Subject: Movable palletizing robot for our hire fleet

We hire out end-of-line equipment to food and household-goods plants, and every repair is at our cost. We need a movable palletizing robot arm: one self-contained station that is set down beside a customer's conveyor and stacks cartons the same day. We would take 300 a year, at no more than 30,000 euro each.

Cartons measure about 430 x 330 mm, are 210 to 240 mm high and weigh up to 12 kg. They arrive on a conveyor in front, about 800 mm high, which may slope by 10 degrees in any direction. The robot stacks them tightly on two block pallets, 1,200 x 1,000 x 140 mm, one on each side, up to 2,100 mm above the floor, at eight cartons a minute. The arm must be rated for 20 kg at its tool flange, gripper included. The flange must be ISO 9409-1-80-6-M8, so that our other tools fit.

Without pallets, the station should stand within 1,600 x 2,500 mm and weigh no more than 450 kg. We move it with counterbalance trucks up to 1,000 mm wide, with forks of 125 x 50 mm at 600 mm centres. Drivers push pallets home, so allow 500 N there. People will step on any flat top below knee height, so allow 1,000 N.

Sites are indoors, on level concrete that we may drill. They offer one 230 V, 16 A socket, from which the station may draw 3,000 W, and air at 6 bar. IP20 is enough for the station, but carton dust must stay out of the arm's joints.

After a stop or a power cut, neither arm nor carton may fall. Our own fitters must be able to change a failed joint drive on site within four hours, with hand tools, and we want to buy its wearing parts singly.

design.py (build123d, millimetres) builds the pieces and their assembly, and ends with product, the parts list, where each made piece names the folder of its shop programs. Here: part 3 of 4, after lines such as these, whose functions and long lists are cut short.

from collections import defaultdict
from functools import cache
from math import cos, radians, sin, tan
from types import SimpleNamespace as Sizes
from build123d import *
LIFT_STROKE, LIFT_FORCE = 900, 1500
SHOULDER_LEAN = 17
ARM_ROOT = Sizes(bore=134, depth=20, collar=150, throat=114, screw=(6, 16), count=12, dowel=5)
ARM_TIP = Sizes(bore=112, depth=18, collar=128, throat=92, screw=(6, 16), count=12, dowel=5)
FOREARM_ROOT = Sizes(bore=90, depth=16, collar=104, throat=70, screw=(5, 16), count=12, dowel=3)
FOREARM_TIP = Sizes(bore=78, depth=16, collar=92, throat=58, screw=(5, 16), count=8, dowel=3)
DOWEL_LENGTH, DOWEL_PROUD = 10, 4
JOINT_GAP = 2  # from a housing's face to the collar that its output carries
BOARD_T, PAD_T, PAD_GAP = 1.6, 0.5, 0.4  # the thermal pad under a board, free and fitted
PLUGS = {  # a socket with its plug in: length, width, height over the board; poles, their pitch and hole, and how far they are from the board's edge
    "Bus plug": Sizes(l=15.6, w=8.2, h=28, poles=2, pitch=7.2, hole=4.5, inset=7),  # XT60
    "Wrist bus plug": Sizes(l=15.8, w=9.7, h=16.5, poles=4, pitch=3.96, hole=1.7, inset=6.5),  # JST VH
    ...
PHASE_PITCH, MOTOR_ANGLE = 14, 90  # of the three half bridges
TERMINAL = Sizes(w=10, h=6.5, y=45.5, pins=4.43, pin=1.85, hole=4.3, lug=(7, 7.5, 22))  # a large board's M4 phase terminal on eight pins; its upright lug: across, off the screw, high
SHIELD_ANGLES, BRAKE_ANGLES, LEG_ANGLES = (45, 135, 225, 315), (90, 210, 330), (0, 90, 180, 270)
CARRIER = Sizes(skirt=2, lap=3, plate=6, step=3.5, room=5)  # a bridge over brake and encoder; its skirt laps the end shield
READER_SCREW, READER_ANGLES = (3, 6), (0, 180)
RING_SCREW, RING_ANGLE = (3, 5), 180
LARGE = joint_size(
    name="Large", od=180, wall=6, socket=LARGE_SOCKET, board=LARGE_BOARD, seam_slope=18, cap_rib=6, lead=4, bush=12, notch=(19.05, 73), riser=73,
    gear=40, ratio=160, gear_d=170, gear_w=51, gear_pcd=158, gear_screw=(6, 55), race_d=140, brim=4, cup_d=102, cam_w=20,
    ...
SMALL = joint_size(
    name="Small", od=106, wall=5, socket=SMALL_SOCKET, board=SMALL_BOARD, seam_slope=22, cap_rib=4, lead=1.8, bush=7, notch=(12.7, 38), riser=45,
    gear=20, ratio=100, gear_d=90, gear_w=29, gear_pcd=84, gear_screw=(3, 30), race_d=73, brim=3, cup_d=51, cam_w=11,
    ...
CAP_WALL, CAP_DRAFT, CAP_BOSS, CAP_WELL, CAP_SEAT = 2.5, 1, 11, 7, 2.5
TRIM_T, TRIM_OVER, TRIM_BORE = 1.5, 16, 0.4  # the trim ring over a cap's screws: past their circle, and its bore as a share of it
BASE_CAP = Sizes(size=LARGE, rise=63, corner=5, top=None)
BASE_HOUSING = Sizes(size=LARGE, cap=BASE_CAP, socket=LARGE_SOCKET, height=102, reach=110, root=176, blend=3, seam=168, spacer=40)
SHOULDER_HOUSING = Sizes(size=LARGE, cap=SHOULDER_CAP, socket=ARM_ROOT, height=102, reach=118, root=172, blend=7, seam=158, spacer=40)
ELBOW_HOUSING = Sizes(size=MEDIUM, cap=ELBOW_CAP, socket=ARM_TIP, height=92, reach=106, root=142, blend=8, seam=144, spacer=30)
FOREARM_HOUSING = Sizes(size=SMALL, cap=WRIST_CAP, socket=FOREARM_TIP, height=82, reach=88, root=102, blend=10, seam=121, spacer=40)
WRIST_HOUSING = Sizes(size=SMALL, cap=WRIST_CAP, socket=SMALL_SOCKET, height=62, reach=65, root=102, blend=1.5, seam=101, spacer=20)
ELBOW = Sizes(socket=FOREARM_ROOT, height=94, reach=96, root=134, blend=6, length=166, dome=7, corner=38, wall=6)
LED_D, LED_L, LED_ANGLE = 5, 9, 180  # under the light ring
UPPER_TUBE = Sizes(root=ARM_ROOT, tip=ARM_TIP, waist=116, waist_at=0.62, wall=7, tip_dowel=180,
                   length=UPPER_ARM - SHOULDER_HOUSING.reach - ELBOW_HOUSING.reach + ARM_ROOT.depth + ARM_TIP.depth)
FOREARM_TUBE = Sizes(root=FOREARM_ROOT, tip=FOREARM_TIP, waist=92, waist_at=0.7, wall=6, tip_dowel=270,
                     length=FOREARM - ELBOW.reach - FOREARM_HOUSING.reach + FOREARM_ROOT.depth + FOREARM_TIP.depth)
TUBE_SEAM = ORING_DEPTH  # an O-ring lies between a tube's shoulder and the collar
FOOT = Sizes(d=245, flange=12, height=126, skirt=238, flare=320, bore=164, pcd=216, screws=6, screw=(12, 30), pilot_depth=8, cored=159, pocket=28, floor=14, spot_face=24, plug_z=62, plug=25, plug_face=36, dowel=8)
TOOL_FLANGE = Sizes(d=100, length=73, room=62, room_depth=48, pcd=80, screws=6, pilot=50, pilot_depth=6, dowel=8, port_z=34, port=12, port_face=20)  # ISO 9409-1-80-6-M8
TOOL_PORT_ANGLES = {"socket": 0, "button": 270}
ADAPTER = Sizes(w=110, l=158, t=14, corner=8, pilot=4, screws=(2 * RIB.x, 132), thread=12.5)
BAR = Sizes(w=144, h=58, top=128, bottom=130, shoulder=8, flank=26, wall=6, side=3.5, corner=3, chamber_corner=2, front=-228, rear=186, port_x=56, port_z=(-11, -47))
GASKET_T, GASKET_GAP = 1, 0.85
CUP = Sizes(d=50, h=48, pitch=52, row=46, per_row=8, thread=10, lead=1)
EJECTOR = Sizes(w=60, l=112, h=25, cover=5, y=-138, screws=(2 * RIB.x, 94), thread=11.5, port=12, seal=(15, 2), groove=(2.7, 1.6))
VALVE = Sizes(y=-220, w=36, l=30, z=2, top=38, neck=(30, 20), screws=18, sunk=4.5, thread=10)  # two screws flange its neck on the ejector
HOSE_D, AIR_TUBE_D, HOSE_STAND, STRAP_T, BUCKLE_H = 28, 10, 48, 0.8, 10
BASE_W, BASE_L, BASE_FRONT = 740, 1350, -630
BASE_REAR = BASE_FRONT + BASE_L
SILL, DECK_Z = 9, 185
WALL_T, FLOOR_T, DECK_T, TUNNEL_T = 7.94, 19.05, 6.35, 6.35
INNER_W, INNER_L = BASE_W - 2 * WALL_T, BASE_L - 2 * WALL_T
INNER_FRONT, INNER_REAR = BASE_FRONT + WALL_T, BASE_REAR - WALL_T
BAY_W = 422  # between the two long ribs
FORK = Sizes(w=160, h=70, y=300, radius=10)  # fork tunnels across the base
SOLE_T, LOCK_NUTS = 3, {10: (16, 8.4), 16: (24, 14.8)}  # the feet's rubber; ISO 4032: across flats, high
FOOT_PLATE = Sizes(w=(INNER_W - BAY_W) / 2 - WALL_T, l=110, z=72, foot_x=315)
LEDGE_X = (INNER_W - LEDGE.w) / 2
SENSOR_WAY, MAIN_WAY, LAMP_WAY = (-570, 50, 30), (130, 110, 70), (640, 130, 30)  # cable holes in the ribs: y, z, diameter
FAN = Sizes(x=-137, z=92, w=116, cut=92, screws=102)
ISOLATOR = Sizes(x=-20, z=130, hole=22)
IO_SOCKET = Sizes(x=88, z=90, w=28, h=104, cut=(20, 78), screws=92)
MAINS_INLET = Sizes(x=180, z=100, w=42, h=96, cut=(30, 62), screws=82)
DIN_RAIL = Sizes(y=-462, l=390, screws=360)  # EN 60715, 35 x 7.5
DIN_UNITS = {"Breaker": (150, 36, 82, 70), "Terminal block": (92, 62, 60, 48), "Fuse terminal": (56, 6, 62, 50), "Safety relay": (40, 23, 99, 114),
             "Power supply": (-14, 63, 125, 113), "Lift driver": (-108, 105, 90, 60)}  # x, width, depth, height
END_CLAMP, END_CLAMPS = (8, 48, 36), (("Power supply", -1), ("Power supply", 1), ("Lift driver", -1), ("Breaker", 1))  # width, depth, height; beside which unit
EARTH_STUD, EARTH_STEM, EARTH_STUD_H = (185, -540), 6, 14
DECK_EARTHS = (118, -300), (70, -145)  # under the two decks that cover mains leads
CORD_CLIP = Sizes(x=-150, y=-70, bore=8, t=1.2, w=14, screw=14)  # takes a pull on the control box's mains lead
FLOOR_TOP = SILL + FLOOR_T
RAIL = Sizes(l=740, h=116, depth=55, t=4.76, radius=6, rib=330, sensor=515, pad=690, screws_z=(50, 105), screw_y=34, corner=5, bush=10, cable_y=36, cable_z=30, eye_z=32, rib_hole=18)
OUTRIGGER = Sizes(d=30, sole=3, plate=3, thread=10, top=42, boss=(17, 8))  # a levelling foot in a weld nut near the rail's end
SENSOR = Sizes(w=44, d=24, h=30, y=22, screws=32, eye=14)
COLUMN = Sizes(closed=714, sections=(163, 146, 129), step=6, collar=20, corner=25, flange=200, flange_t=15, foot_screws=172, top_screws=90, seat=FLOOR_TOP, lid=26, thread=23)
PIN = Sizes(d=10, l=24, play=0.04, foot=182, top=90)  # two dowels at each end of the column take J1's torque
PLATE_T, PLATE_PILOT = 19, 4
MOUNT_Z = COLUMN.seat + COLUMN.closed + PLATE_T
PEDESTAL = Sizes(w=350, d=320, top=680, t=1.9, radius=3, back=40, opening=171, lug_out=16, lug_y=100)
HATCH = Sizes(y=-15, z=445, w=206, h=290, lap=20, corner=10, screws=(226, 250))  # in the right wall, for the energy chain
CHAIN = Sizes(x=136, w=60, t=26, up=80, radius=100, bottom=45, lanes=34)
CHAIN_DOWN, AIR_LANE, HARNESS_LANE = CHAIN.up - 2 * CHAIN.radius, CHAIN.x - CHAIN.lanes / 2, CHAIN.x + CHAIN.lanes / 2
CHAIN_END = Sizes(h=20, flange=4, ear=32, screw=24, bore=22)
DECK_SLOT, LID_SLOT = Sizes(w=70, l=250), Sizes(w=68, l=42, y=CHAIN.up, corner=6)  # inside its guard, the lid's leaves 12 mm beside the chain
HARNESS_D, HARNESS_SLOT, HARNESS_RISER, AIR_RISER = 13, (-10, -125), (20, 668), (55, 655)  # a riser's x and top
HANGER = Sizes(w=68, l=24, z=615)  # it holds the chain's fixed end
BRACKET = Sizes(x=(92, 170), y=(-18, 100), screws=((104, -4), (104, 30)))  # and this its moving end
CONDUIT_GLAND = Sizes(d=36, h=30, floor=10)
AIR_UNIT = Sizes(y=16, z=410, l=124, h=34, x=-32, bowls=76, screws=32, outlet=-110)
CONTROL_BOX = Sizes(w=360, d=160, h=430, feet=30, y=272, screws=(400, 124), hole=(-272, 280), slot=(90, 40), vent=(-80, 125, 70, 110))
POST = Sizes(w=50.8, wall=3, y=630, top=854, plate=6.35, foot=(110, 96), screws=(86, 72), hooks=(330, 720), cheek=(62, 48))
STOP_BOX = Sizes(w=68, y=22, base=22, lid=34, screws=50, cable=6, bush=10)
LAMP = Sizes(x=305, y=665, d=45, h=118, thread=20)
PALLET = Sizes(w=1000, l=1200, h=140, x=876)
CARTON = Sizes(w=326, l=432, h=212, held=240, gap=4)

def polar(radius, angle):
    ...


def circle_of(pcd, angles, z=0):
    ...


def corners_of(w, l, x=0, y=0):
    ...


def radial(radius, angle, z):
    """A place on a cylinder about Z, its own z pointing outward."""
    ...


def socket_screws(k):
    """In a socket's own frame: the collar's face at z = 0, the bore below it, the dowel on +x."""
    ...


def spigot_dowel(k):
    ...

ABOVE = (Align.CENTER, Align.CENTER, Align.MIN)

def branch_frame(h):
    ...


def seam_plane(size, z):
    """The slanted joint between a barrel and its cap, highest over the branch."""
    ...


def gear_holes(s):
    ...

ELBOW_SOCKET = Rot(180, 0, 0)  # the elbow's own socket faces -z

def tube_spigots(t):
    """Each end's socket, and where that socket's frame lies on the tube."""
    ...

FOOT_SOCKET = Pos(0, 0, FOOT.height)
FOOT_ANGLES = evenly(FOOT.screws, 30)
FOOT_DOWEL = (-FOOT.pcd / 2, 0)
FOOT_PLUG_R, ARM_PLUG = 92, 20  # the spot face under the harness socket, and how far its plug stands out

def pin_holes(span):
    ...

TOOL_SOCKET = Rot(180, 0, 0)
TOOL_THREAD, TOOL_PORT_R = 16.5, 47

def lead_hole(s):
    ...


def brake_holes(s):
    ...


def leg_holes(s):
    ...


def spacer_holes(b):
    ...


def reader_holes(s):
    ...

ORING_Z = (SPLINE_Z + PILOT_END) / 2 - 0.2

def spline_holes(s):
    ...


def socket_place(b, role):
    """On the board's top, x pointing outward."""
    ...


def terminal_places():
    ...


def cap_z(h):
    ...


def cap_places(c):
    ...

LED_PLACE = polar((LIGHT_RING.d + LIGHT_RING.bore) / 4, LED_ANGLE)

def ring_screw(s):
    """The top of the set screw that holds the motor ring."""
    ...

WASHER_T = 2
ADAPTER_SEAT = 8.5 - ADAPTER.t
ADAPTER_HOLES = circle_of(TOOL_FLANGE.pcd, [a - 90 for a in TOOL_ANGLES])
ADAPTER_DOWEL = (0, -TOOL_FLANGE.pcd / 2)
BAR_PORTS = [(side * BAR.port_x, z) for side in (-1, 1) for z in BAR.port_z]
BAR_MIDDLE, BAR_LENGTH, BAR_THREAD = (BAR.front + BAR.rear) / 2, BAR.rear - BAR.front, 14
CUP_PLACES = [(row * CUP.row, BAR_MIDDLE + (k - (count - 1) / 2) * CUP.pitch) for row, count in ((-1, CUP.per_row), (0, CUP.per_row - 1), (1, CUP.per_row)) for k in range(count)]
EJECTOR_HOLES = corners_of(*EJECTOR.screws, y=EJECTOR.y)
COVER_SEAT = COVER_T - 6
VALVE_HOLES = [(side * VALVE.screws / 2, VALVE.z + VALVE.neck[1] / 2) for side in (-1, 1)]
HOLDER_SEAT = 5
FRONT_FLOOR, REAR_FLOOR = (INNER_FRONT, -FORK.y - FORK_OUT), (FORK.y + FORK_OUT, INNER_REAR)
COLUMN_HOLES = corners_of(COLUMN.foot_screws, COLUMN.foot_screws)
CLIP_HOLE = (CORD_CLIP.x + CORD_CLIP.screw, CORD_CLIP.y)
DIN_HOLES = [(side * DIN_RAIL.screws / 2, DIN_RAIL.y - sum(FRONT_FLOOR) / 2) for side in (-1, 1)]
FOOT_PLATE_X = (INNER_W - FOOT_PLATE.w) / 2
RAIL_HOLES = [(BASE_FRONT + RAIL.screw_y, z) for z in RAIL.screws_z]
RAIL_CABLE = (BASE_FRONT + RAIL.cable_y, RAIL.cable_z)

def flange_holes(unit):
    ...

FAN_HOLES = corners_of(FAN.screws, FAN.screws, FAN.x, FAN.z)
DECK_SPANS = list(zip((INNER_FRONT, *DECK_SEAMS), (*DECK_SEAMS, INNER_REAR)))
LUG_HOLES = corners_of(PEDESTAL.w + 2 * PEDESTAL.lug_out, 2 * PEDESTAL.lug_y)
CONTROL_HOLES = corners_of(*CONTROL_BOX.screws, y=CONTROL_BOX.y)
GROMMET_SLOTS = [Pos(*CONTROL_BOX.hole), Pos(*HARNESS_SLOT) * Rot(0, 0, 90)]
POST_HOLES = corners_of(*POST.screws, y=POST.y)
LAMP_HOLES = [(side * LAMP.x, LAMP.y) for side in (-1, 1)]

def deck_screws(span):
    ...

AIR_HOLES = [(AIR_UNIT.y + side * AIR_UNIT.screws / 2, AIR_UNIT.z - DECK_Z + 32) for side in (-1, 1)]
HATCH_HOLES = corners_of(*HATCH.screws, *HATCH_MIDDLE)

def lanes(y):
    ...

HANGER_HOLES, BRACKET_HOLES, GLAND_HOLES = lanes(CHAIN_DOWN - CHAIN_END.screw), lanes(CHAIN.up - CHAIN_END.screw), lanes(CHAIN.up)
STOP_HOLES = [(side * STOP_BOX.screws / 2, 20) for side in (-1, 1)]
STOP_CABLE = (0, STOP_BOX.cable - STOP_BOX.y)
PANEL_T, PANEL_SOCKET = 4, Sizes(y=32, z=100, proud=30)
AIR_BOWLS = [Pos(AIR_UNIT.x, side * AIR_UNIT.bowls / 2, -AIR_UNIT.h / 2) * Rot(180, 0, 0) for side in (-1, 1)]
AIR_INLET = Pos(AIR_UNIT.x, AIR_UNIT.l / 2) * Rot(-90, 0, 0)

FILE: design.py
def carton(h):
    with BuildPart() as piece:
        Box(CARTON.w, CARTON.l, h, align=ABOVE)
        chamfer(piece.edges(), CARTON.gap)
    return piece.part


# ================================================================ Where the axes lie
X, Y, Z = Vector(1, 0, 0), Vector(0, 1, 0), Vector(0, 0, 1)


def frame(origin, x, z):
    return Location(Plane(origin, x_dir=x, z_dir=z))


def point(place, x=0, y=0, z=0):
    return (place * Pos(x, y, z)).position


def way(place, x=0, y=0, z=1):
    return (point(place, x, y, z) - place.position).normalized()


def plugged(socket):
    """A joint's output frame, when its flange stands in that socket."""
    return socket * Pos(0, 0, JOINT_GAP)


def hung_on(h, face, outward, axis):
    """The frame of a housing whose branch ends at `face`, looking `outward`, its barrel along `axis`."""
    return frame(face - outward * h.reach - axis * h.height, outward, axis)


ARM_WAY = Z.rotate(Axis.X, SHOULDER_LEAN)
FOOT_AT = Pos(0, 0, MOUNT_Z)
J1 = frame(plugged(FOOT_AT * FOOT_SOCKET).position, -X, Z)
J2 = frame(plugged(J1 * branch_frame(BASE_HOUSING)).position, ARM_WAY, -X)
UPPER_ARM_AT = J2 * branch_frame(SHOULDER_HOUSING) * Pos(0, 0, -ARM_ROOT.depth)
J3 = hung_on(ELBOW_HOUSING, point(UPPER_ARM_AT, z=UPPER_TUBE.length - ARM_TIP.depth), -ARM_WAY, -X)
ELBOW_AT = frame(point(J3, z=-JOINT_GAP), -Y, X)
FOREARM_AT = ELBOW_AT * branch_frame(ELBOW) * Pos(0, 0, -FOREARM_ROOT.depth)
# The wrist is clocked a quarter turn on the forearm: J4 is square to the elbow, and J5 keeps the gripper level.
J4 = hung_on(FOREARM_HOUSING, point(FOREARM_AT, z=FOREARM_TUBE.length - FOREARM_TIP.depth), Y, Z)
J5 = hung_on(WRIST_HOUSING, point(J4, z=-JOINT_GAP), Z, X)
J6 = hung_on(WRIST_HOUSING, point(J5, z=-JOINT_GAP), X, Z)
TOOL_AT = frame(point(J6, z=-JOINT_GAP), -Y, -Z)
GRIPPER_AT = Pos(point(TOOL_AT, z=TOOL_FLANGE.length))
BAR_AT = GRIPPER_AT * Pos(0, 0, -ADAPTER.t)
TOOL_POINT = point(BAR_AT, 0, BAR_MIDDLE, -BAR.h - CUP.h)
ELBOW_BEND = 90 - SHOULDER_LEAN

# Each joint: its housing and cap, frame, the socket that its output stands in, the links of case and output, range and speed.
ARM = [
    Sizes(name="J1", h=BASE_HOUSING, housing="Base housing", cap="Base cap", at=J1, socket=FOOT_AT * FOOT_SOCKET,
          case="link 1", output="carriage", axis=Z, range=(-360, 360), speed=120),
    Sizes(name="J2", h=SHOULDER_HOUSING, housing="Shoulder housing", cap="Shoulder cap", at=J2, socket=J1 * branch_frame(BASE_HOUSING),
          case="link 2", output="link 1", axis=X, range=(-360 - SHOULDER_LEAN, 360 - SHOULDER_LEAN), speed=120),
    Sizes(name="J3", h=ELBOW_HOUSING, housing="Elbow housing", cap="Elbow cap", at=J3, socket=ELBOW_AT * ELBOW_SOCKET,
          case="link 2", output="link 3", axis=X, range=(-165 - ELBOW_BEND, 165 - ELBOW_BEND), speed=150),
    Sizes(name="J4", h=FOREARM_HOUSING, housing="Forearm housing", cap="Wrist cap", at=J4, socket=J5 * branch_frame(WRIST_HOUSING),
          case="link 3", output="link 4", axis=Z, range=(-360, 360), speed=180),
    Sizes(name="J5", h=WRIST_HOUSING, housing="Wrist housing", cap="Wrist cap", at=J5, socket=J6 * branch_frame(WRIST_HOUSING),
          case="link 4", output="link 5", axis=X, range=(-360, 360), speed=180),
    Sizes(name="J6", h=WRIST_HOUSING, housing="Wrist housing", cap="Wrist cap", at=J6, socket=TOOL_AT * TOOL_SOCKET,
          case="link 5", output="link 6", axis=Z, range=(-360, 360), speed=180),
]
LINKS = ["carriage", *(f"link {n}" for n in range(1, 7))]

# ================================================================ Copies, in the order of assembly
places, bodies, joins, order = defaultdict(list), defaultdict(list, base=[]), [], []
joints, couples, drives, cables = [], [], [], []


def numbers(vector):
    return [round(v, 4) + 0 for v in vector]


def copies(name, piece):
    return [place * piece for place in places[name]]


def new(name, place, body):
    places[name].append(place)
    bodies[body].append(f"{name}-{len(places[name])}")
    return bodies[body][-1]


def step(steps, names, source=None, travel=60, **words):
    steps.append({"put": names, **({"from": numbers(source), "travel": travel} if source else {}), **words})


def put(steps, name, place, body, source=None, travel=60, on=(), by=None, **words):
    """One copy: where it lies, the way it comes from, and what it is joined to."""
    copy = new(name, place, body)
    step(steps, [copy], source, travel, **words)
    joins.extend([copy, other, by] for other in ([on] if isinstance(on, str) else on))
    return copy


def put_all(steps, name, spots, body, travel=70):
    """Screws and the like, each from above its own head."""
    by_way = defaultdict(list)
    for place in spots:
        by_way[tuple(numbers(way(place)))].append(new(name, place, body))
    for source, names in by_way.items():
        step(steps, names, Vector(source), travel)
    return [name for names in by_way.values() for name in names]


def screw_name(kind, size):
    return f"{kind} screw M{size[0]}x{size[1]}"


def screws(steps, kind, size, plane, points, body, flip=False):
    turn = Rot(180, 0, 0) if flip else Rot()
    put_all(steps, screw_name(kind, size), [plane * Pos(*p[:2]) * turn for p in points], body, size[1] + 15)


def group(name):
    order.append({"group": name, "steps": []})
    return order[-1]["steps"]


def level(z, place=Pos()):
    return place * Pos(0, 0, z)


def put_dowel(steps, k, socket, into, body):
    place = socket * spigot_dowel(k) * Pos(0, 0, DOWEL_PROUD - DOWEL_LENGTH)
    put(steps, f"Dowel {k.dowel}x{DOWEL_LENGTH}", place, body, way(place), 20, into, "press")


def put_bearing(steps, j, z, source, shaft):
    name = f"Bearing {j.h.size.bearing_name}"
    inner, outer = new(f"{name} inner", level(z, j.at), f"{j.name} rotor"), new(f"{name} outer", level(z, j.at), j.case)
    step(steps, [inner, outer], source, 90)
    joins.append([inner, shaft, "press"])


def build_board(j):
    """Its sockets are soldered in; those that a joint doesn't use take blind plugs, and the last signal socket the bus's terminator."""
    b, steps = j.h.size.board, group(f"{j.name} board")
    at = level(j.h.size.board_z, j.at)
    board = put(steps, f"{b.name} drive board", at, j.case)
    spots = [("CAN terminator" if (j, role) == (ARM[-1], "tube signals") else plug, socket_place(b, role)) for role, (plug, _) in b.sockets.items()]
    spots += [("Phase terminal", Pos(*p, BOARD_T)) for p in terminal_places() if "motor" not in b.sockets]
    parts = [new(name, at * place, j.case) for name, place in spots]
    step(steps, parts, way(at), 15)
    joins.extend([part, board, "solder"] for part in parts)


def build_joint(j):
    """One servo joint on the bench: rotor, cartridge, output, and all of it in its housing."""
    s, at, out, rotor_body = j.h.size, j.at, plugged(j.socket), f"{j.name} rotor"
    rear, named = way(at), lambda part: f"{s.name} {part}"

    steps = group(f"{j.name} rotor set")
    shaft = put(steps, named("rotor shaft"), at, rotor_body)
    magnets = put(steps, named("rotor"), at, rotor_body, rear, 110, shaft, "glue")
    put_bearing(steps, j, s.front_bearing, -rear, shaft)
    put_bearing(steps, j, s.rear_bearing, rear, shaft)

    steps = group(f"{j.name} cartridge")
    can = put(steps, named("motor can"), at, j.case)
    put(steps, named("lip seal"), at, j.case, rear, 110, can, "press")
    put(steps, f"Lead bush {s.bush}", at * lead_hole(s), j.case, way(at * lead_hole(s)), 15, can, "press")
    windings = put(steps, named("stator"), at, j.case, rear, 90, can, "glue")
    step(steps, [f"@{j.name} rotor set"], rear, 150)  # lowered on a mandrel through the hollow shaft, which keeps the magnets off the stator
    put(steps, named("wave spring"), at, j.case, rear, 60)
    put(steps, named("end shield"), at, j.case, rear, 70)
    screws(steps, "Cap", s.shield_screw, level(s.shield_end, at), circle_of(s.can_pcd, SHIELD_ANGLES), j.case)
    step(steps, [new(named("brake"), at, j.case), new(named("brake disc"), at, rotor_body)], rear, 50)
    screws(steps, "Cap", s.brake_screw, level(s.brake_end, at), brake_holes(s), j.case)
    put(steps, named("motor ring"), at, rotor_body, rear, 20)
    put_all(steps, screw_name("Set", RING_SCREW), [at * ring_screw(s)], rotor_body, 30)

    steps = group(f"{j.name} carrier")
    put(steps, named("drive carrier"), at, j.case)
    put(steps, named("encoder reader"), at, j.case, -rear, 50)
    screws(steps, "Cap", READER_SCREW, level(s.reader_z, at), reader_holes(s), j.case, flip=True)
    build_board(j)

    steps = group(f"{j.name} output")
    flange = put(steps, named("output flange"), out, j.output)
    tube = put(steps, named("wire tube"), out, j.output, rear, 30, flange, "glue")
    put(steps, named("O ring"), level(ORING_Z, out), j.output, rear, 180)
    put_dowel(steps, s.socket, j.socket, flange, j.output)

    steps = group(f"{j.name} joint")
    j.barrel = put(steps, j.housing, at, j.case)
    step(steps, [f"@{j.name} cartridge"], -rear, 190)
    cam, sleeve = new(named("wave generator"), at, rotor_body), new(named("flexspline"), at, j.case)
    rings = [new(named("crossed roller outer"), at, j.case), new(named("crossed roller inner"), out, j.output), new(named("circular spline"), out, j.output)]
    step(steps, [cam, sleeve, *rings], -rear, 80)
    put(steps, named("circlip"), at, rotor_body, -rear, 20, shaft, "snap")
    screws(steps, "Cap", s.gear_screw, level(s.ring_z, at), gear_holes(s), j.case, flip=True)
    put(steps, named("wear ring"), at, j.case, -rear, 20, j.barrel, "press")
    step(steps, [f"@{j.name} output"], -rear, 190)
    screws(steps, "Cap", s.spline_screw, level(s.head_z, out), spline_holes(s), j.output, flip=True)
    guide = [new(f"Bearing {s.guide.bearing_name} {ring}", level(s.guide_z, at), body) for ring, body in (("inner", j.output), ("outer", rotor_body))]
    step(steps, guide, rear, 60)
    joins.append([guide[1], shaft, "press"])
    put(steps, named("output ring"), out, j.output, rear, 60)
    step(steps, [f"@{j.name} carrier"], rear, 80)
    screws(steps, "Cap", s.leg_screw, level(s.leg_z, at), leg_holes(s), j.case)
    put(steps, f"{s.board.name} thermal pad", level(s.land_z + (PAD_GAP - PAD_T) / 2, at), j.case, rear, 50)
    step(steps, [f"@{j.name} board"], rear, 50)
    put_all(steps, f"Spacer M3x{j.h.spacer}", [level(s.board_top, at) * Pos(*p) for p in spacer_holes(s.board)], j.case)

    # The circular spline is the output, so the gear gives one turn more than its catalogue ratio.
    parent, child = sorted((j.case, j.output), key=LINKS.index)
    ratio = (s.ratio + 1) * (1 if child == j.output else -1)
    joints.append({"name": j.name, "type": "hinge", "on": parent, "moves": child, "at": numbers(at.position), "axis": numbers(j.axis), "range": j.range})
    joints.append({"name": rotor_body, "type": "hinge", "on": j.case, "moves": rotor_body, "at": numbers(point(at, z=s.shoulder)), "axis": numbers(j.axis)})
    couples.append({"follows": rotor_body, "drive": j.name, "ratio": ratio, "between": [cam, rings[-1]], "unit": True})
    drives.append({"joint": j.name, "by": [windings, magnets], "rated": s.rated, "peak": s.peak, "speed": j.speed, "brake": True})


def lock(k, socket, body):
    put_all(order, screw_name("Sunk", k.screw), [socket * place for place in socket_screws(k)], body, 30)


def join_joint(j, what, source):
    """Plugs a joint's output and its socket together, and locks them."""
    step(order, [what], source, 40)
    lock(j.h.size.socket, j.socket, j.output)


def build_tube(name, t, at, body):
    steps = group(name.lower())
    tube = put(steps, name, at, body)
    for k, socket in tube_spigots(t):
        put_dowel(steps, k, at * socket, tube, body)
        put(steps, f"Seam ring {k.bore}", level(TUBE_SEAM / 2, at * socket), body, -way(at * socket), 30)
    return tube


def close_joint(j, collar):
    """After the harness is plugged in: gasket, cap and band. The self-adhesive trim ring seals the screws' wells, and is renewed when the cap is opened."""
    s, rear, cap_at = j.h.size, way(j.at), level(cap_z(j.h), j.at)
    put(order, f"{s.name} cap gasket", j.at * Location(seam_plane(s, j.h.seam)), j.case, rear, 90, j.barrel, "glue")
    j.lid = put(order, j.cap, cap_at, j.case, rear, 90)
    put_all(order, screw_name("Cap", (3, 8)), [level(CAP_SEAT, cap_at * place) for place in cap_places(j.h.cap)], j.case, 40)
    put(order, "Small trim ring" if s is SMALL else "Large trim ring", level(j.h.cap.rise - TRIM_T, cap_at), j.case, rear, 20, j.lid, "glue")
    put(order, f"{s.name} band", plugged(j.socket), j.output, on=collar, by="clamp", in_place="opened")  # it grips by its own stretch


def hose_seat(k, socket, outward):
    """The strap's place on a collar, and its holder's."""
    middle, along = point(socket, z=-k.depth / 2), way(socket)
    return frame(middle, outward, along), frame(middle + outward * (k.collar / 2 + BUCKLE_H), along.cross(outward), outward)


CROWN = level(cap_z(BASE_HOUSING) + BASE_CAP.rise, J1)
ARM_BACK = Y.rotate(Axis.X, SHOULDER_LEAN)
HOSE_SEATS = [(ARM_ROOT, J2 * branch_frame(SHOULDER_HOUSING), ARM_BACK, "link 2"), (ARM_TIP, J3 * branch_frame(ELBOW_HOUSING), ARM_BACK, "link 2"),
              (FOREARM_ROOT, ELBOW_AT * branch_frame(ELBOW), Z, "link 3"), (FOREARM_TIP, J4 * branch_frame(FOREARM_HOUSING), Z, "link 3")]


def build_gripper():
    steps, body = group("gripper"), "link 6"
    put(steps, "Gripper bar", BAR_AT, body)
    for y, outward in ((BAR.front, -Y), (BAR.rear, Y)):
        end = frame(point(BAR_AT, y=y), Z.cross(outward), outward)
        put(steps, "Cover gasket", level((GASKET_GAP - GASKET_T) / 2, end), body, outward, 20)
        put(steps, "End cover", level(GASKET_GAP, end), body, outward, 20)
        screws(steps, "Cap", (5, 20), level(GASKET_GAP + COVER_SEAT, end), BAR_PORTS, body)
    step(steps, [new("Suction cup", BAR_AT * Pos(x, y, -BAR.h), body) for x, y in CUP_PLACES], -Z, 20)
    put(steps, "Ejector seal", BAR_AT * Pos(0, EJECTOR.y, EJECTOR.groove[1] / 2), body, Z, 20)
    step(steps, [new(name, BAR_AT * Pos(0, EJECTOR.y, z), body) for name, z in (("Ejector", 0), ("Ejector cover", EJECTOR.h))], Z, 20)
    screws(steps, "Cap", (4, 40), level(EJECTOR.h + EJECTOR.cover, BAR_AT), EJECTOR_HOLES, body)
    put(steps, "Valve block", BAR_AT * Pos(0, VALVE.y), body, -Y, 20)
    screws(steps, "Cap", (4, 45), frame(point(BAR_AT, y=VALVE.y - VALVE.l / 2 + VALVE.sunk), X, -Y), VALVE_HOLES, body)
    put_all(steps, "Conduit gland", [BAR_AT * Pos(0, VALVE.y, VALVE.top)], body, 30)

    steps = group("tool flange")
    flange = put(steps, "Tool flange", TOOL_AT, body)
    for name, angle in (("Tool socket", TOOL_PORT_ANGLES["socket"]), ("Teach button", TOOL_PORT_ANGLES["button"])):
        put_all(steps, name, [TOOL_AT * radial(TOOL_PORT_R, angle, TOOL_FLANGE.port_z)], body, 30)
    put(steps, "Flange ring", TOOL_AT, body, on=flange, by="clamp", in_place="opened")  # stretched into its groove
    steps = group("gripper adapter")
    adapter = put(steps, "Gripper adapter", GRIPPER_AT, body)
    put(steps, "Dowel 8x16", GRIPPER_AT * Pos(*ADAPTER_DOWEL, -8), body, Z, 20, adapter, "press")
    return flange


def build_arm():
    j1, j2, j3, j4, j5, j6 = ARM
    for j in ARM:
        build_joint(j)
    upper_arm = build_tube("Upper arm", UPPER_TUBE, UPPER_ARM_AT, "link 2")
    forearm = build_tube("Forearm", FOREARM_TUBE, FOREARM_AT, "link 3")
    flange = build_gripper()

    foot = put(order, "Foot", FOOT_AT, "carriage", Z, 30)
    screws(order, "Cap", FOOT.screw, level(FOOT.flange, FOOT_AT), circle_of(FOOT.pcd, FOOT_ANGLES), "carriage")
    put_all(order, "Arm socket", [FOOT_AT * radial(FOOT_PLUG_R, 0, FOOT.plug_z)], "carriage", 40)
    join_joint(j1, "@J1 joint", Z)
    join_joint(j2, "@J2 joint", -X)
    elbow = new("Elbow", ELBOW_AT, "link 3")
    for (k, socket, _, body), what, source in zip(HOSE_SEATS, ("@upper arm", "@J3 joint", "@forearm", "@J4 joint"), (ARM_WAY, ARM_WAY, -Y, -Y)):
        if what == "@forearm":
            join_joint(j3, elbow, X)
        step(order, [what], source, 40)
        lock(k, socket, body)
    joins.extend([tube, collar, "glue"] for tube, collar in ((upper_arm, j2.barrel), (upper_arm, j3.barrel), (forearm, elbow), (forearm, j4.barrel)))
    join_joint(j4, "@J5 joint", -Z)
    join_joint(j5, "@J6 joint", -X)
    join_joint(j6, "@tool flange", -Z)
    for j, collar in zip(ARM, (foot, j1.barrel, elbow, j5.barrel, j6.barrel, flange)):
        close_joint(j, collar)
    put(order, "Ring LED", CROWN * Pos(*LED_PLACE), "link 1", Z, 20, j1.lid, "glue")
    put(order, "Light ring", CROWN, "link 1", Z, 20, j1.lid, "glue")

    step(order, ["@gripper adapter"], -Z, 20)
    screws(order, "Cap", (8, 20), level(ADAPTER_SEAT, GRIPPER_AT), ADAPTER_HOLES, "link 6", flip=True)
    step(order, ["@gripper"], -Z, 50)
    screws(order, "Cap", (6, 25), GRIPPER_AT, corners_of(*ADAPTER.screws), "link 6")
    for (k, socket, outward, body), collar in zip(HOSE_SEATS, (j2.barrel, j3.barrel, elbow, j4.barrel)):
        strap, holder = hose_seat(k, socket, outward)
        put(order, f"Hose strap {k.collar}", strap, body, on=collar, by="clamp", in_place="opened")
        put(order, "Hose holder", holder, body, outward, 20)
        screws(order, "Cap", (5, 12), level(HOLDER_SEAT, holder), [(0, 0)], body)


FRONT_FACE = frame((0, BASE_FRONT, 0), X, -Y)
CONTROL_AT = Pos(0, CONTROL_BOX.y, DECK_Z)
PANEL_AT = CONTROL_AT * Pos(-CONTROL_BOX.w / 2)
AIR_AT = Pos(-PEDESTAL.w / 2, AIR_UNIT.y, AIR_UNIT.z)
STOP_AT = Pos(0, POST.y + STOP_BOX.y, POST.top)


def across(x, y=0):
    """A plate that stands along the base, its thickness toward +x."""
    return frame((x, y, 0), Y, X)

def build_base():
    """The weldment: fillet welds, from inside the open top."""
    weld = lambda name, place, source, on: put(order, name, place, "base", source, 200, on, "weld")
    seat = put(order, "Column seat", Pos(0, 0, SILL), "base")
    tunnels = [weld("Fork tunnel", frame((-INNER_W / 2, side * FORK.y, SILL), Y, X), Y * side, seat) for side in (-1, 1)]
    floors = [weld(name, Pos(0, sum(span) / 2, SILL), Z, tunnel) for name, span, tunnel in zip(("Front floor", "Rear floor"), (FRONT_FLOOR, REAR_FLOOR), tunnels)]
    ribs = [weld("Long rib", across(x), Z, [seat, *floors, *tunnels]) for x in (-BAY_W / 2 - WALL_T, BAY_W / 2)]
    ends = [weld(name, frame((0, y, 0), X, -Y), source, [floor, *ribs]) for name, y, source, floor in zip(("Front wall", "Rear wall"), (INNER_FRONT, BASE_REAR), (-Y, Y), floors)]
    feet, walls = [], []
    for side, x, rib in zip((-1, 1), (-BASE_W / 2, INNER_W / 2), ribs):
        wall = weld("Side wall", across(x), X * side, [*tunnels, *ends])
        for y, end in zip((INNER_FRONT + FOOT_PLATE.l / 2, INNER_REAR - FOOT_PLATE.l / 2), ends):
            weld("Foot plate", Pos(side * FOOT_PLATE_X, y, FOOT_PLATE.z) * Rot(0, 0, 90 - 90 * side), Z, [rib, wall, end])
            feet.append((side * FOOT_PLATE.foot_x, y))
        weld("Deck ledge", Pos(side * LEDGE_X, 0, DECK_Z - DECK_T), Z, wall)
        walls.append(wall)
    for n, p in enumerate(feet, 1):  # the lock nut is run on first, and tightened up against the plate
        steps = group(f"foot {n}")
        step(steps, [new(name, Pos(*p), "base") for name in ("Levelling foot", "Foot sole")])
        put(steps, "Lock nut", Pos(*p, FOOT_PLATE.z - LOCK_NUTS[16][1]), "base", Z, 70)
        step(order, [f"@foot {n}"], -Z, 130)
    for side, rib, wall, ways in zip((-1, 1), ribs, walls, ((SENSOR_WAY, MAIN_WAY, LAMP_WAY), (SENSOR_WAY, LAMP_WAY))):
        put(order, f"Lead bush {RAIL.bush}", frame((side * BASE_W / 2, *RAIL_CABLE), Y, X * side), "base", X * side, 15, wall, "press")
        for y, z, d in ways:
            put(order, f"Rib grommet {d}", frame((side * (BAY_W / 2 + WALL_T), y, z), Y, -X * side), "base", -X * side, 15, rib, "snap")
    put(order, "Rib plug", frame((BAY_W / 2 + WALL_T, *MAIN_WAY[:2]), Y, -X), "base", -X, 15, ribs[1], "snap")  # no lead passes here


def build_electrics():
    for name, unit, flange in (("Filter fan", FAN, 8), ("Signal socket", IO_SOCKET, 4), ("Mains inlet", MAINS_INLET, 4)):
        put(order, name, FRONT_FACE * Pos(unit.x, unit.z), "base", -Y, 60)
        screws(order, "Button", (4, flange + 8), level(flange, FRONT_FACE), FAN_HOLES if unit is FAN else flange_holes(unit), "base")
    put_all(order, "Isolator", [FRONT_FACE * Pos(ISOLATOR.x, ISOLATOR.z)], "base")
    rail_at = Pos(0, DIN_RAIL.y, FLOOR_TOP)
    rail = put(order, "DIN rail", rail_at, "base", Z, 170)
    screws(order, "Button", (6, 12), level(1, rail_at), [(x, 0) for x, _ in DIN_HOLES], "base")
    put_all(order, "Earth stud", [Pos(*EARTH_STUD, FLOOR_TOP)], "base")
    put(order, "Cord clip", Pos(CORD_CLIP.x, CORD_CLIP.y, FLOOR_TOP), "base", Z, 170)
    screws(order, "Button", (6, 12), level(FLOOR_TOP + 2 * CORD_CLIP.t), [CLIP_HOLE], "base")
    for name, side in END_CLAMPS:  # each slides on over the rail's end, and its screw grips the lips
        x = DIN_UNITS[name][0] + side * (DIN_UNITS[name][1] + END_CLAMP[0]) / 2
        put(order, "End clamp", rail_at * Pos(x), "base", on=rail, by="clamp", path=[[side * (DIN_RAIL.l + END_CLAMP[0] + 2) / 2 - x, 0, 0], [0, 0, 170]])
    for name, (x, *_) in DIN_UNITS.items():
        put(order, name, rail_at * Pos(x), "base", Z, 170, rail, "snap")


def put_pins(steps, span, z, body, source, into):
    for p in pin_holes(span):
        put(steps, f"Dowel {PIN.d}x{PIN.l}", Pos(*p, z - PIN.l / 2), body, source, 30, into, "press")


def build_column():
    at = Pos(0, 0, COLUMN.seat)
    put_pins(order, PIN.foot, COLUMN.seat, "base", Z, "Column seat-1")
    case, middle, ram = new("Column case", at, "base"), new("Column middle", at, "column middle"), new("Column ram", at, "carriage")
    step(order, [case, middle, ram], Z, 200)
    screws(order, "Cap", (10, 30), level(COLUMN.flange_t, at), COLUMN_HOLES, "base")
    top = numbers((0, 0, MOUNT_Z))
    joints.append({"name": "lift", "type": "slide", "on": "base", "moves": "carriage", "at": top, "axis": [0, 0, 1], "range": [0, LIFT_STROKE]})
    joints.append({"name": "lift stage", "type": "slide", "on": "base", "moves": "column middle", "at": top, "axis": [0, 0, 1], "range": [0, LIFT_STROKE / 2]})
    couples.append({"follows": "lift stage", "drive": "lift", "ratio": 0.5, "between": [middle, ram], "unit": True})
    drives.append({"joint": "lift", "by": [case, ram], "rated": LIFT_FORCE, "peak": LIFT_FORCE, "speed": 80, "brake": True})


def build_deck():
    deck, under = level(DECK_Z), lambda p: Pos(*p, DECK_Z - DECK_T) * Rot(180, 0, 0)
    for name, span, earth in zip(("Front deck", "Middle deck", "Rear deck"), DECK_SPANS, (*DECK_EARTHS, None)):
        steps = group(name.lower())
        plate = put(steps, name, level(DECK_Z - DECK_T), "base")
        if earth:
            put_all(steps, "Earth stud", [under(earth)], "base")
        else:
            put_all(steps, "Signal lamp", [Pos(*p, DECK_Z) for p in LAMP_HOLES], "base", 30)
            put_all(steps, "Lamp nut", [under(p) for p in LAMP_HOLES], "base", 30)
        for slot in GROMMET_SLOTS:
            if span[0] < slot.position.Y < span[1]:
                put(steps, "Slot grommet", level(DECK_Z - DECK_T, slot), "base", Z, 15, plate, "snap")
        step(order, [f"@{name.lower()}"], Z, 600)
        screws(order, "Button", (6, 16), deck, deck_screws(span), "base")


def put_chain_end(steps, y, z, body):
    put(steps, "Chain end", Pos(CHAIN.x, y, z), body, -Z, 30)
    screws(steps, "Button", (6, 10), level(z - CHAIN_END.flange), lanes(y - CHAIN_END.screw), body, flip=True)


def build_pedestal():
    """Through the hatch the energy chain is hooked into its fixed end, laid with harness and air tube, and renewed."""
    deck = level(DECK_Z)
    steps, p = group("pedestal"), PEDESTAL
    shell = put(steps, "Pedestal shell", deck, "base")
    put(steps, "Loop hanger", level(HANGER.z), "base", Y, 20, shell, "weld")
    back = put(steps, "Pedestal back", deck, "base", Y, 20, shell, "weld")
    lid = put(steps, "Pedestal lid", level(p.top - p.t), "base", Z, 20, [shell, back], "weld")
    for x, y in LUG_HOLES:
        side = x / abs(x)
        put(steps, "Pedestal lug", Pos(x, y, DECK_Z) * Rot(0, 0, -90 * side), "base", X * side, 20, shell, "weld")
    for side, holes in ((-1, AIR_HOLES), (1, HATCH_HOLES)):
        for y, z in holes:
            put(steps, "Clinch nut", frame((side * (p.w / 2 - p.t), y, DECK_Z + z), Y, -X * side), "base", -X * side, 20, shell, "press")
    put(steps, "Lid guard", Pos(CHAIN.x, LID_SLOT.y, p.top - p.t), "base", Z, 15, lid, "snap")
    put_chain_end(steps, CHAIN_DOWN, HANGER.z, "base")
    step(order, ["@pedestal"], Z, 600)
    screws(order, "Button", (6, 14), level(DECK_T, deck), LUG_HOLES, "base")
    hatch_at = frame((p.w / 2, HATCH.y, HATCH.z), Y, X)
    put(order, "Pedestal hatch", hatch_at, "base", X, 20)
    screws(order, "Button", (5, 8), level(p.t, hatch_at), corners_of(*HATCH.screws), "base")
    put(order, "Grommet", frame((p.t - p.w / 2, AIR_UNIT.outlet, AIR_UNIT.z), Y, -X), "base", -X, 15, shell, "snap")
    put(order, "Air unit", AIR_AT, "base", -X, 30)
    screws(order, "Button", (5, 8), frame((-p.w / 2 - 3, 0, DECK_Z), -Y, -X), [(-y, z) for y, z in AIR_HOLES], "base")
    put_all(order, "Air bowl", [AIR_AT * place for place in AIR_BOWLS], "base", 20)
    put_all(order, "Air coupling", [AIR_AT * AIR_INLET], "base", 20)


def build_controls():
    deck = level(DECK_Z)
    step(order, [new("Control box", CONTROL_AT, "base"), new("Control panel", PANEL_AT, "base"), new("Control terminals", PANEL_AT, "base")], Y, 200)
    screws(order, "Button", (6, 10), level(3, deck), CONTROL_HOLES, "base")

    steps = group("post")
    foot = put(steps, "Post foot", Pos(0, POST.y, DECK_Z), "base")
    tube = put(steps, "Post tube", Pos(0, POST.y, DECK_Z + POST.plate), "base", Z, 20, foot, "weld")
    head = put(steps, "Post head", level(-POST.plate, STOP_AT), "base", Z, 20, tube, "weld")
    for side, x in ((-1, -POST.w / 2 - DECK_T), (1, POST.w / 2)):
        put(steps, "Post cheek", frame((x, POST.y, POST.top - POST.plate), Y, X), "base", X * side, 20, [tube, head], "weld")
    for z in POST.hooks:
        put(steps, "Post hook", frame((-DECK_T / 2, POST.y + POST.w / 2, z), Y, X), "base", Y, 20, tube, "weld")
    step(order, ["@post"], Z, 30)
    screws(order, "Button", (6, 14), level(POST.plate, deck), POST_HOLES, "base")
    put(order, f"Lead bush {STOP_BOX.bush}", STOP_AT * Pos(*STOP_CABLE), "base", Z, 15, head, "press")
    put(order, "Stop box", STOP_AT, "base", Z, 20)
    screws(order, "Button", (4, 10), level(3, STOP_AT), STOP_HOLES, "base")
    button_at = STOP_AT * frame((0, STOP_BOX.w / 2, STOP_BOX.base + STOP_BOX.lid / 2), X, Y)
    step(order, [new("Stop lid", level(STOP_BOX.base, STOP_AT), "base"), new("Stop button", button_at, "base")], Z, 20)


def build_carriage():
    steps, plate_at = group("adapter plate"), level(MOUNT_Z - PLATE_T)
    adapter = put(steps, "Adapter plate", plate_at, "carriage")
    put(steps, "Loop bracket", level(-DECK_T, plate_at), "carriage", -Z, 20)
    screws(steps, "Button", (6, 16), level(-DECK_T, plate_at), BRACKET.screws, "carriage", flip=True)
    for name, spot in zip(("Conduit gland", "Cable gland"), GLAND_HOLES):
        put_all(steps, name, [plate_at * Pos(*spot)], "carriage", 30)
    put_chain_end(steps, CHAIN.up, MOUNT_Z - PLATE_T - DECK_T, "carriage")
    put_pins(steps, PIN.top, MOUNT_Z - PLATE_T, "carriage", -Z, adapter)
    step(order, ["@adapter plate"], Z, 30)
    top, spots = level(PLATE_T + PLATE_PILOT, plate_at), corners_of(COLUMN.top_screws, COLUMN.top_screws)
    put_all(order, "Washer M10", [top * Pos(*p) for p in spots], "carriage", 20)
    screws(order, "Cap", (10, 45), level(WASHER_T, top), spots, "carriage")
    put(order, "Dowel 8x16", Pos(*FOOT_DOWEL, MOUNT_Z - 10), "carriage", Z, 20, adapter, "press")


def build_rail(side, name):
    """A welded rail, screwed to the side wall by its root plate. On its own foot it is also an outrigger, and it takes the floor anchor."""
    steps, outward, root_x = group(name.lower()), X * side, side * BASE_W / 2
    plate_at = lambda along: across(root_x + side * (along + WALL_T / 2) - WALL_T / 2, BASE_FRONT)
    rail = put(steps, name, across(root_x + side * WALL_T, BASE_FRONT), "base")
    root = put(steps, "Rail root", plate_at(0), "base", -outward, 20, rail, "weld")
    put(steps, "Rail rib", plate_at(RAIL.rib - WALL_T), "base", -Y, 60, rail, "weld")
    put(steps, "Rail end", plate_at(RAIL.l - WALL_T), "base", outward, 20, rail, "weld")
    put(steps, f"Lead bush {RAIL.bush}", frame((root_x + side * WALL_T, *RAIL_CABLE), Y, outward), "base", outward, 15, root, "press")
    pad_at = Pos(root_x + side * RAIL.pad, BASE_FRONT + SENSOR.y)
    put(steps, "Rail boss", level(SILL + RAIL.t, pad_at), "base", Z, 120, rail, "weld")
    step(steps, [new(part, pad_at, "base") for part in ("Rail spindle", "Rail pad")], -Z, 50)
    put(steps, "Rail lock nut", level(SILL + RAIL.t + OUTRIGGER.boss[1], pad_at), "base", Z, 30)
    sensor_at = Pos(root_x + side * RAIL.sensor, BASE_FRONT + SENSOR.y, SILL + RAIL.t)
    put(steps, "Pallet sensor", sensor_at, "base", Z, 120)
    screws(steps, "Button", (4, 8), level(4, sensor_at), [(k * SENSOR.screws / 2, 0) for k in (-1, 1)], "base")
    step(order, [f"@{name.lower()}"], outward, 20)
    put_all(order, screw_name("Cap", (8, 16)), [frame((root_x + side * WALL_T, y, z), Y, outward) for y, z in RAIL_HOLES], "base", 30)


def stack_cartons():
    """What the station works on: two pallets against the rails, their cartons, and the carton on the cups."""
    c, front = CARTON, BASE_FRONT + RAIL.depth + 1
    pitch_x, pitch_y = c.w + c.gap, c.l + c.gap
    layer = [Pos(i * pitch_x, (k + 0.5) * pitch_y) for k in range(2) for i in (-1, 0, 1)]
    layer += [Pos(i * pitch_y / 2, 2 * pitch_y + c.w / 2) * Rot(0, 0, 90) for i in (-1, 1)]
    for side, count in ((-1, 2 * len(layer) + 1), (1, 3 * len(layer))):
        below = [put(order, "Pallet", Pos(side * PALLET.x, front + PALLET.l / 2), "base", Y, 1400)] * len(layer)
        for n in range(count):
            tier, spot = divmod(n, len(layer))
            below[spot] = put(order, "Carton", Pos(side * PALLET.x, front, PALLET.h + tier * c.h) * layer[spot], "base", Z, 30, below[spot], "rests")
    put(order, "Held carton", Pos(TOOL_POINT - Z * c.held), "link 6", -Z, 30)  # only vacuum holds it


def build_station():
    build_base()
    build_electrics()
    build_column()
    build_deck()
    build_pedestal()
    build_controls()
    build_carriage()
    build_rail(-1, "Left rail")
    build_rail(1, "Right rail")
    build_arm()
    stack_cartons()


# ================================================================ Cables
def run(body, place, *stations):
    """Points of a cable, each with its direction, in a place's own frame."""
    return [[body, numbers(point(place, *p)), numbers(way(place, *d))] for p, d in stations]


def cable(d, finish, *runs):
    cables.append({"d": d, "finish": finish, "through": [station for points in runs for station in points]})


BEND, PAIR = 3.05, ("red", "black")  # least bend radius, in diameters; plus and minus
UP, DOWN, BACK, FORTH = (0, 0, 1), (0, 0, -1), (0, 1, 0), (0, -1, 0)

# In the arm: power in loose cores, and six signal cores in a braid that takes the wire tube's middle. The others lie `lane` off it, `fan` degrees apart.
BUS_CORES = Sizes(d=3.6, colours=("black", "red"), lane=3.7, fan=64)  # 6 mm2
WRIST_CORES = Sizes(d=1.8, colours=("black", "black", "red", "red"), lane=2.8, fan=45)  # 1 mm2
SIGNAL_CORES = Sizes(d=3.2, colours=("grey",), lane=0, fan=0)
# Where the leads come up past the board, between the cap's ribs.
RISERS = {"thermistor": 112.5, "brake": 135, "encoder": 225}
BRANCH_RISERS = {"Large": {"power": 350, "signals": 31}, "Small": {"power": 0, "signals": 337.5}}


def on(body, place, *corners):
    return [(body, point(place, *corner)) for corner in corners]


def laid(d, corners):
    """Straight runs from corner to corner, with a bend at each; a corner is a body and a point."""
    ways = [(b - a).normalized() for (_, a), (_, b) in zip(corners, corners[1:])]
    stations = [(*corners[0], ways[0])]
    for (body, corner), before, after in zip(corners[1:], ways, ways[1:]):
        cut = BEND * d * tan(radians(before.get_angle(after) / 2))
        stations += [(body, corner - before * cut, before), (body, corner + after * cut, after)] if cut > 0.1 else [(body, corner, after)]
    return [[body, numbers(p), numbers(along)] for body, p, along in stations + [(*corners[-1], ways[-1])]]


def wire(d, colour, corners):
    cable(d, f"{colour} rubber", laid(d, corners))


def lead(d, colour, *corners, body="base"):
    wire(d, colour, on(body, Pos(), *corners))


def pole(j, role, across=0):
    """The top of a plug, so many poles from its middle, in the joint's frame."""
    s = j.h.size
    p = PLUGS[s.board.sockets[role][0]]
    return point(level(s.board_z, socket_place(s.board, role)), 0, across * p.pitch, p.h)


def arch(d, start, end):
    """From over a point across to a terminal, and down into it."""
    top = end.Z + BEND * d + 1
    return [(*start, top), (end.X, end.Y, top), tuple(end)]


def through_tube(j, role, cores, across, mouth=-4):
    """From before the output flange along the wire tube, where it twists, and over to its plug."""
    s = j.h.size
    lane = polar(cores.lane, s.board.sockets[role][1] + across * cores.fan)
    return on(j.output, j.at, (*lane, s.web_z + mouth)) + on(j.case, j.at, *arch(cores.d, lane, pole(j, role, across)))


def from_branch(j, kind, cores, across, source=None):
    """From the branch's mouth, or from a neighbouring joint's wire tube, up beside the carrier and over the board's edge to its plug."""
    s, h, step = j.h.size, j.h, across * (cores.d + 0.3)
    source = source or on(j.case, j.at, (h.reach + 20, step, h.height + cores.lane))[0]
    riser = tuple(point(Rot(0, 0, BRANCH_RISERS[s.board.name][kind]), s.riser, step))[:2]
    low = (j.at.inverse() * Pos(source[1])).position.Z
    return [source, *on(j.case, j.at, (*riser, low), *arch(cores.d, riser, pole(j, f"branch {kind}", across)))]


def wire_joint(j):
    """Motor and its thermistor through the can's bush; brake and reader through the carrier's windows."""
    s, riser = j.h.size, lambda role, across=0: tuple(point(Rot(0, 0, RISERS[role]), j.h.size.riser, across))[:2]
    fixed = lambda d, colour, *corners: wire(d, colour, on(j.case, j.at, *corners))

    def from_stator(d, off, angle):
        across, up = polar(off, angle)
        return [tuple(point(Rot(0, 0, MOTOR_ANGLE), r, across, s.lead_z + up)) for r in (s.stator_d / 2 - 2, s.can_d / 2 - 1.5 + BEND * d)]

    for k, angle, colour in zip((1, 0, -1), (330, 90, 210), ("orange", "brown", "blue")):
        end = pole(j, "motor", k) if "motor" in s.board.sockets else Vector(-k * PHASE_PITCH, TERMINAL.y - TERMINAL.lug[1], s.board_top + TERMINAL.lug[2])
        fixed(s.lead, colour, *from_stator(s.lead, 0.6 * s.lead, angle), *arch(s.lead, (-k * (s.lead + 0.5), s.riser + 1), end))
    fixed(1, "white", *from_stator(1, 0.95 * s.lead, 270), (*polar(s.riser, RISERS["thermistor"]), s.shield_end - CARRIER.lap), *arch(1, riser("thermistor"), pole(j, "thermistor")))
    for k, colour in zip((0.5, -0.5), PAIR):
        start, z = point(Rot(0, 0, RISERS["brake"]), s.brake_d / 2, 2 * k), s.brake_end - 4
        fixed(1.5, colour, (start.X, start.Y, z), (*riser("brake", 2 * k), z), *arch(1.5, riser("brake", 2 * k), pole(j, "brake", k)))
    z = s.reader_z - 0.5
    fixed(2, "grey", (*polar(s.reader_d / 2, RISERS["encoder"]), z), (*riser("encoder"), z), *arch(2, riser("encoder"), pole(j, "encoder")))


def wire_chain(kind, bus, wrist):
    """Power or signals, from the foot's socket through the six boards."""
    j1, j2, j3, j4, j5, j6 = ARM
    tube = f"tube {kind}"
    for cores, first in ((bus, True), (wrist, False)):
        for n, colour in enumerate(cores.colours):
            k = (len(cores.colours) - 1) / 2 - n
            if first:
                rise = through_tube(j1, tube, cores, k, FOOT.plug_z - FOOT.height - JOINT_GAP - LARGE.web_z + cores.lane)
                wire(cores.d, colour, on("carriage", FOOT_AT, (FOOT_PLUG_R - 16, -k * cores.d, FOOT.plug_z + cores.lane)) + rise)
                wire(cores.d, colour, from_branch(j2, kind, cores, k)[::-1] + from_branch(j3, kind, cores, k))
            else:
                turn = through_tube(j3, "wrist power" if kind == "power" else tube, cores, k, -ELBOW.height + k * cores.d)
                wire(cores.d, colour, turn[::-1] + from_branch(j4, kind, cores, k))
            for tube_joint, branch_joint in [(j2, j1)] if first else [(j4, j5), (j5, j6)]:
                inner = through_tube(tube_joint, tube, cores, k)
                wire(cores.d, colour, inner[:0:-1] + from_branch(branch_joint, kind, cores, k, inner[0]))


def wire_arm():
    j1, j6 = ARM[0], ARM[-1]
    for j in ARM:
        wire_joint(j)
    wire_chain("power", BUS_CORES, WRIST_CORES)
    wire_chain("signals", SIGNAL_CORES, SIGNAL_CORES)
    for k, colour in zip((0.5, -0.5), PAIR):
        start, (x, y) = pole(j1, "brake", k), LED_PLACE
        wire(1.2, colour, on(j1.case, j1.at, *arch(1.2, (x, y - 2 * k), start)[::-1], (x, y - 2 * k, cap_z(BASE_HOUSING) + BASE_CAP.rise - LED_L)))
    down = through_tube(j6, "tool", SIGNAL_CORES, 0, -TOOL_FLANGE.port_z - JOINT_GAP - SMALL.web_z)
    wire(SIGNAL_CORES.d, "black", down[::-1] + on("link 6", TOOL_AT, (TOOL_PORT_R - 18, 0, TOOL_FLANGE.port_z)))


HOSE_START = (AIR_LANE, CHAIN.up, MOUNT_Z - PLATE_T + CONDUIT_GLAND.floor)


def terminal(name, side, along, height):
    """A terminal on a rail unit's front (-1) or rear (1) step, and the point above it where its lead turns."""
    x, _, d, h = DIN_UNITS[name]
    return [(x + along, DIN_RAIL.y + side * (d / 2 - 6), z) for z in (FLOOR_TOP + 0.7 * h, height)]


def jumper(d, colour, height, a, b):
    lead(d, colour, *terminal(*a, height), *terminal(*b, height)[::-1])


def up_to_box(x, y, low, row, column):
    """Up through the deck's slot to an I/O terminal of the control box."""
    face, z, end = PANEL_AT.position.X - PANEL_T - 12, DECK_Z + 168 + 22 * row, CONTROL_BOX.y - 44 + 28 * column
    return (x, y, low), (x, y, z), (face - 30, end, z), (face, end, z)


def in_chain(x):
    """Down the energy chain's fixed leg, round the bight, which rises half as far as the carriage, and up the moving leg."""
    c, at, middle = CHAIN, Pos(x), CHAIN.bottom + CHAIN.radius
    return (run("base", at, ((0, CHAIN_DOWN, HANGER.z - CHAIN_END.h), DOWN))
            + run("column middle", at, ((0, CHAIN_DOWN, middle), DOWN), ((0, c.up - c.radius, c.bottom), BACK), ((0, c.up, middle), UP))
            + run("carriage", at, ((0, c.up, MOUNT_Z - PLATE_T - DECK_T - CHAIN_END.h), UP)))


def to_carriage(d, finish, lane, riser, before, after):
    """Up a riser in the pedestal, over into its lane of the chain, and on from the carriage's gland."""
    (x, top), y = riser, before[-1][1]
    feed = on("base", Pos(), *before, (x, y, before[-1][2]), (x, y, top), (lane, CHAIN_DOWN, top), (lane, CHAIN_DOWN, HANGER.z))
    cable(d, finish, laid(d, feed), in_chain(lane), laid(d, on("carriage", Pos(), (lane, CHAIN.up, MOUNT_Z - PLATE_T), *after)))
    cable(CHAIN.t, "black plastic", in_chain(lane))  # the chain's links round each lane


def wire_mains():
    inlet, switch, (slot_x, slot_y) = BASE_FRONT + 24, BASE_FRONT + 36, CONTROL_BOX.hole
    x, z, socket = ISOLATOR.x, ISOLATOR.z, (PANEL_AT.position.X - PANEL_T - PANEL_SOCKET.proud, DECK_Z + PANEL_SOCKET.z)
    lead(8, "black", (MAINS_INLET.x, inlet, MAINS_INLET.z), (MAINS_INLET.x, switch + 28, MAINS_INLET.z), (x, switch + 28, z - 5), (x, switch, z - 5))
    lead(8, "black", (x, switch, z + 5), (x, switch + 42, z + 5), (DIN_UNITS["Breaker"][0], switch + 42, z + 5), *terminal("Breaker", -1, 0, z + 5)[::-1])
    jumper(8, "black", 125, ("Breaker", 1, 0), ("Terminal block", 1, 5))
    jumper(7, "black", 155, ("Terminal block", -1, -24), ("Power supply", -1, 15))
    lead(4, "green", *terminal("Terminal block", -1, 26, 110), (*EARTH_STUD, 110), (*EARTH_STUD, FLOOR_TOP + EARTH_STUD_H))
    for (stud_x, stud_y), along in zip(DECK_EARTHS, (26, 18)):
        start = terminal("Terminal block", 1, along, 100)
        across_bay = [(start[1][0], stud_y, 100)] if start[1][0] != stud_x else []
        lead(4, "green", *start, *across_bay, (stud_x, stud_y, 100), (stud_x, stud_y, DECK_Z - DECK_T - EARTH_STUD_H))
    start, c = terminal("Terminal block", 1, -8, 128), CORD_CLIP
    clipped = [(c.x, c.y + along, z) for along, z in ((-130, 128), (-40, FLOOR_TOP + c.t + c.bore / 2), (40, FLOOR_TOP + c.t + c.bore / 2), (130, 128))]
    lead(8, "black", *start, (start[1][0], -360, 128), (c.x, -360, 128), *clipped, (c.x, 118, 128), (slot_x, 118, 128), (slot_x, slot_y - 30, 128),
         (slot_x, slot_y - 30, socket[1]), (socket[0], slot_y - 30, socket[1]))
    x, y, z = -120, slot_y + 24, MOUNT_Z + FOOT.plug_z
    under_deck = (socket[0], y, socket[1]), (slot_x, y, socket[1]), (slot_x, y, 104), (slot_x, 142, 104), (x, 142, 104), (x, HARNESS_SLOT[1], 70)
    to_carriage(HARNESS_D, "black rubber", HARNESS_LANE, HARNESS_RISER, under_deck, [(HARNESS_LANE, CHAIN.up, z), (HARNESS_LANE, 0, z), (FOOT_PLUG_R + ARM_PLUG, 0, z)])


def wire_signals():
    slot_x, slot_y = CONTROL_BOX.hole
    jumper(6, "red", 146, ("Power supply", 1, -18), ("Lift driver", 1, 28))
    jumper(4, "yellow", 165, ("Safety relay", -1, 0), ("Lift driver", -1, -10))
    jumper(4, "grey", 173, ("Terminal block", -1, -14), ("Lift driver", -1, 20))
    start = terminal("Lift driver", 1, -17, 108)
    lead(8, "orange", *start, (start[1][0], -330, 108), (0, -170, 108), (0, -COLUMN.sections[0] / 2, 108))
    start = terminal("Lift driver", 1, -4, 122)
    lead(5, "grey", *start, (start[1][0], -330, 122), (-16, -190, 122), (-16, -COLUMN.sections[0] / 2, 122))
    jumper(4, "red", 152, ("Power supply", 1, 16), ("Fuse terminal", 1, 0))
    jumper(2.5, "red", 146, ("Fuse terminal", -1, 0), ("Safety relay", -1, 7))
    jumper(2.5, "black", 126, ("Power supply", 1, 23), ("Safety relay", 1, -9))
    jumper(6, "black", 160, ("Power supply", 1, -8), ("Lift driver", 1, 18))
    fan_x, fan_y, fuse = FAN.x + 38, BASE_FRONT + 38, terminal("Fuse terminal", -1, 0, 118)
    lead(2, "red", (fan_x, fan_y, 118), (fan_x, fan_y + 50, 118), (fuse[0][0], fan_y + 50, 118), *fuse[::-1])
    lead(2, "black", (fan_x, fan_y, 132), (fan_x, fan_y + 32, 132), *terminal("Power supply", -1, -18, 132)[::-1])
    lead(7, "grey", (IO_SOCKET.x, BASE_FRONT + 24, IO_SOCKET.z), *terminal("Terminal block", -1, IO_SOCKET.x - DIN_UNITS["Terminal block"][0], IO_SOCKET.z)[::-1])
    for d, colour, start, x, y, z, riser in ((7, "grey", ("Terminal block", 1, -22), -170, 104, 110, (slot_x - 8, slot_y - 8, 118, 1, 1)),
                                             (5, "yellow", ("Safety relay", 1, 0), -185, 134, 139, (slot_x + 12, slot_y + 4, 139, 0, 1))):
        start = terminal(*start, 150)
        lead(d, colour, *start, (start[1][0], -345 + 5 * d, 150), (x, -345 + 5 * d, 150), (x, y, z), (riser[0], y, z), *up_to_box(*riser))
    post = (0, POST.y + STOP_BOX.cable)
    lead(5, "yellow", (*post, POST.top + STOP_BOX.base), (*post, 165), (-120, 400, 165), (-120, -250, 165), *terminal("Safety relay", 1, 7, 165)[::-1])
    for side, row in ((-1, 2), (1, 3)):
        x, lamp_x, (hole_y, hole_z, _) = slot_x + 7 * side, side * LAMP.x, LAMP_WAY
        across_base = [(lamp_x - 40, hole_y, hole_z), (x, hole_y, hole_z)] if side > 0 else []
        lead(4, "grey", (lamp_x, LAMP.y, DECK_Z - 14), (lamp_x, LAMP.y, hole_z), *across_base, *up_to_box(x, slot_y + 38, hole_z, row, 1))
        sensor, rib, (hole_y, hole_z, _) = BASE_W / 2 + RAIL.sensor - 9, BASE_W / 2 + RAIL.rib, SENSOR_WAY
        relief, end = (BASE_FRONT + RAIL.depth - 13, SILL + 12), terminal("Terminal block", -1, 11 + 5 * side, 85)
        lead(4, "grey", *[(side * x, *p) for x, p in ((sensor, (BASE_FRONT + 30, 24)), (rib + 60, relief), (rib - 60, relief), (BASE_W / 2 + 60, RAIL_CABLE),
                                                      (BASE_W / 2 - 80, RAIL_CABLE), (BAY_W / 2 + 25, (hole_y, hole_z)))],
             (end[0][0], hole_y, hole_z), (end[0][0], hole_y + 45, hole_z), (end[0][0], hole_y + 45, 85), *end[::-1])


def wire_tool():
    socket_z, stem_r, port = ADAPTER.t + TOOL_FLANGE.length - TOOL_FLANGE.port_z, TOOL_PORT_R - 18, TOOL_FLANGE.port_z + 4
    wire(4, "black", on("link 6", BAR_AT, (0, -TOOL_PORT_R - 10, socket_z), (0, -90, socket_z), (42, -170, socket_z), (42, VALVE.y, 24), (VALVE.w / 2, VALVE.y, 24)))
    for z, colour in zip((port - 1, port + 1), PAIR):
        wire(1.2, colour, on("link 6", TOOL_AT, (0, -stem_r, z), (0, -14, z), (14, 0, z), (stem_r, 0, z)))
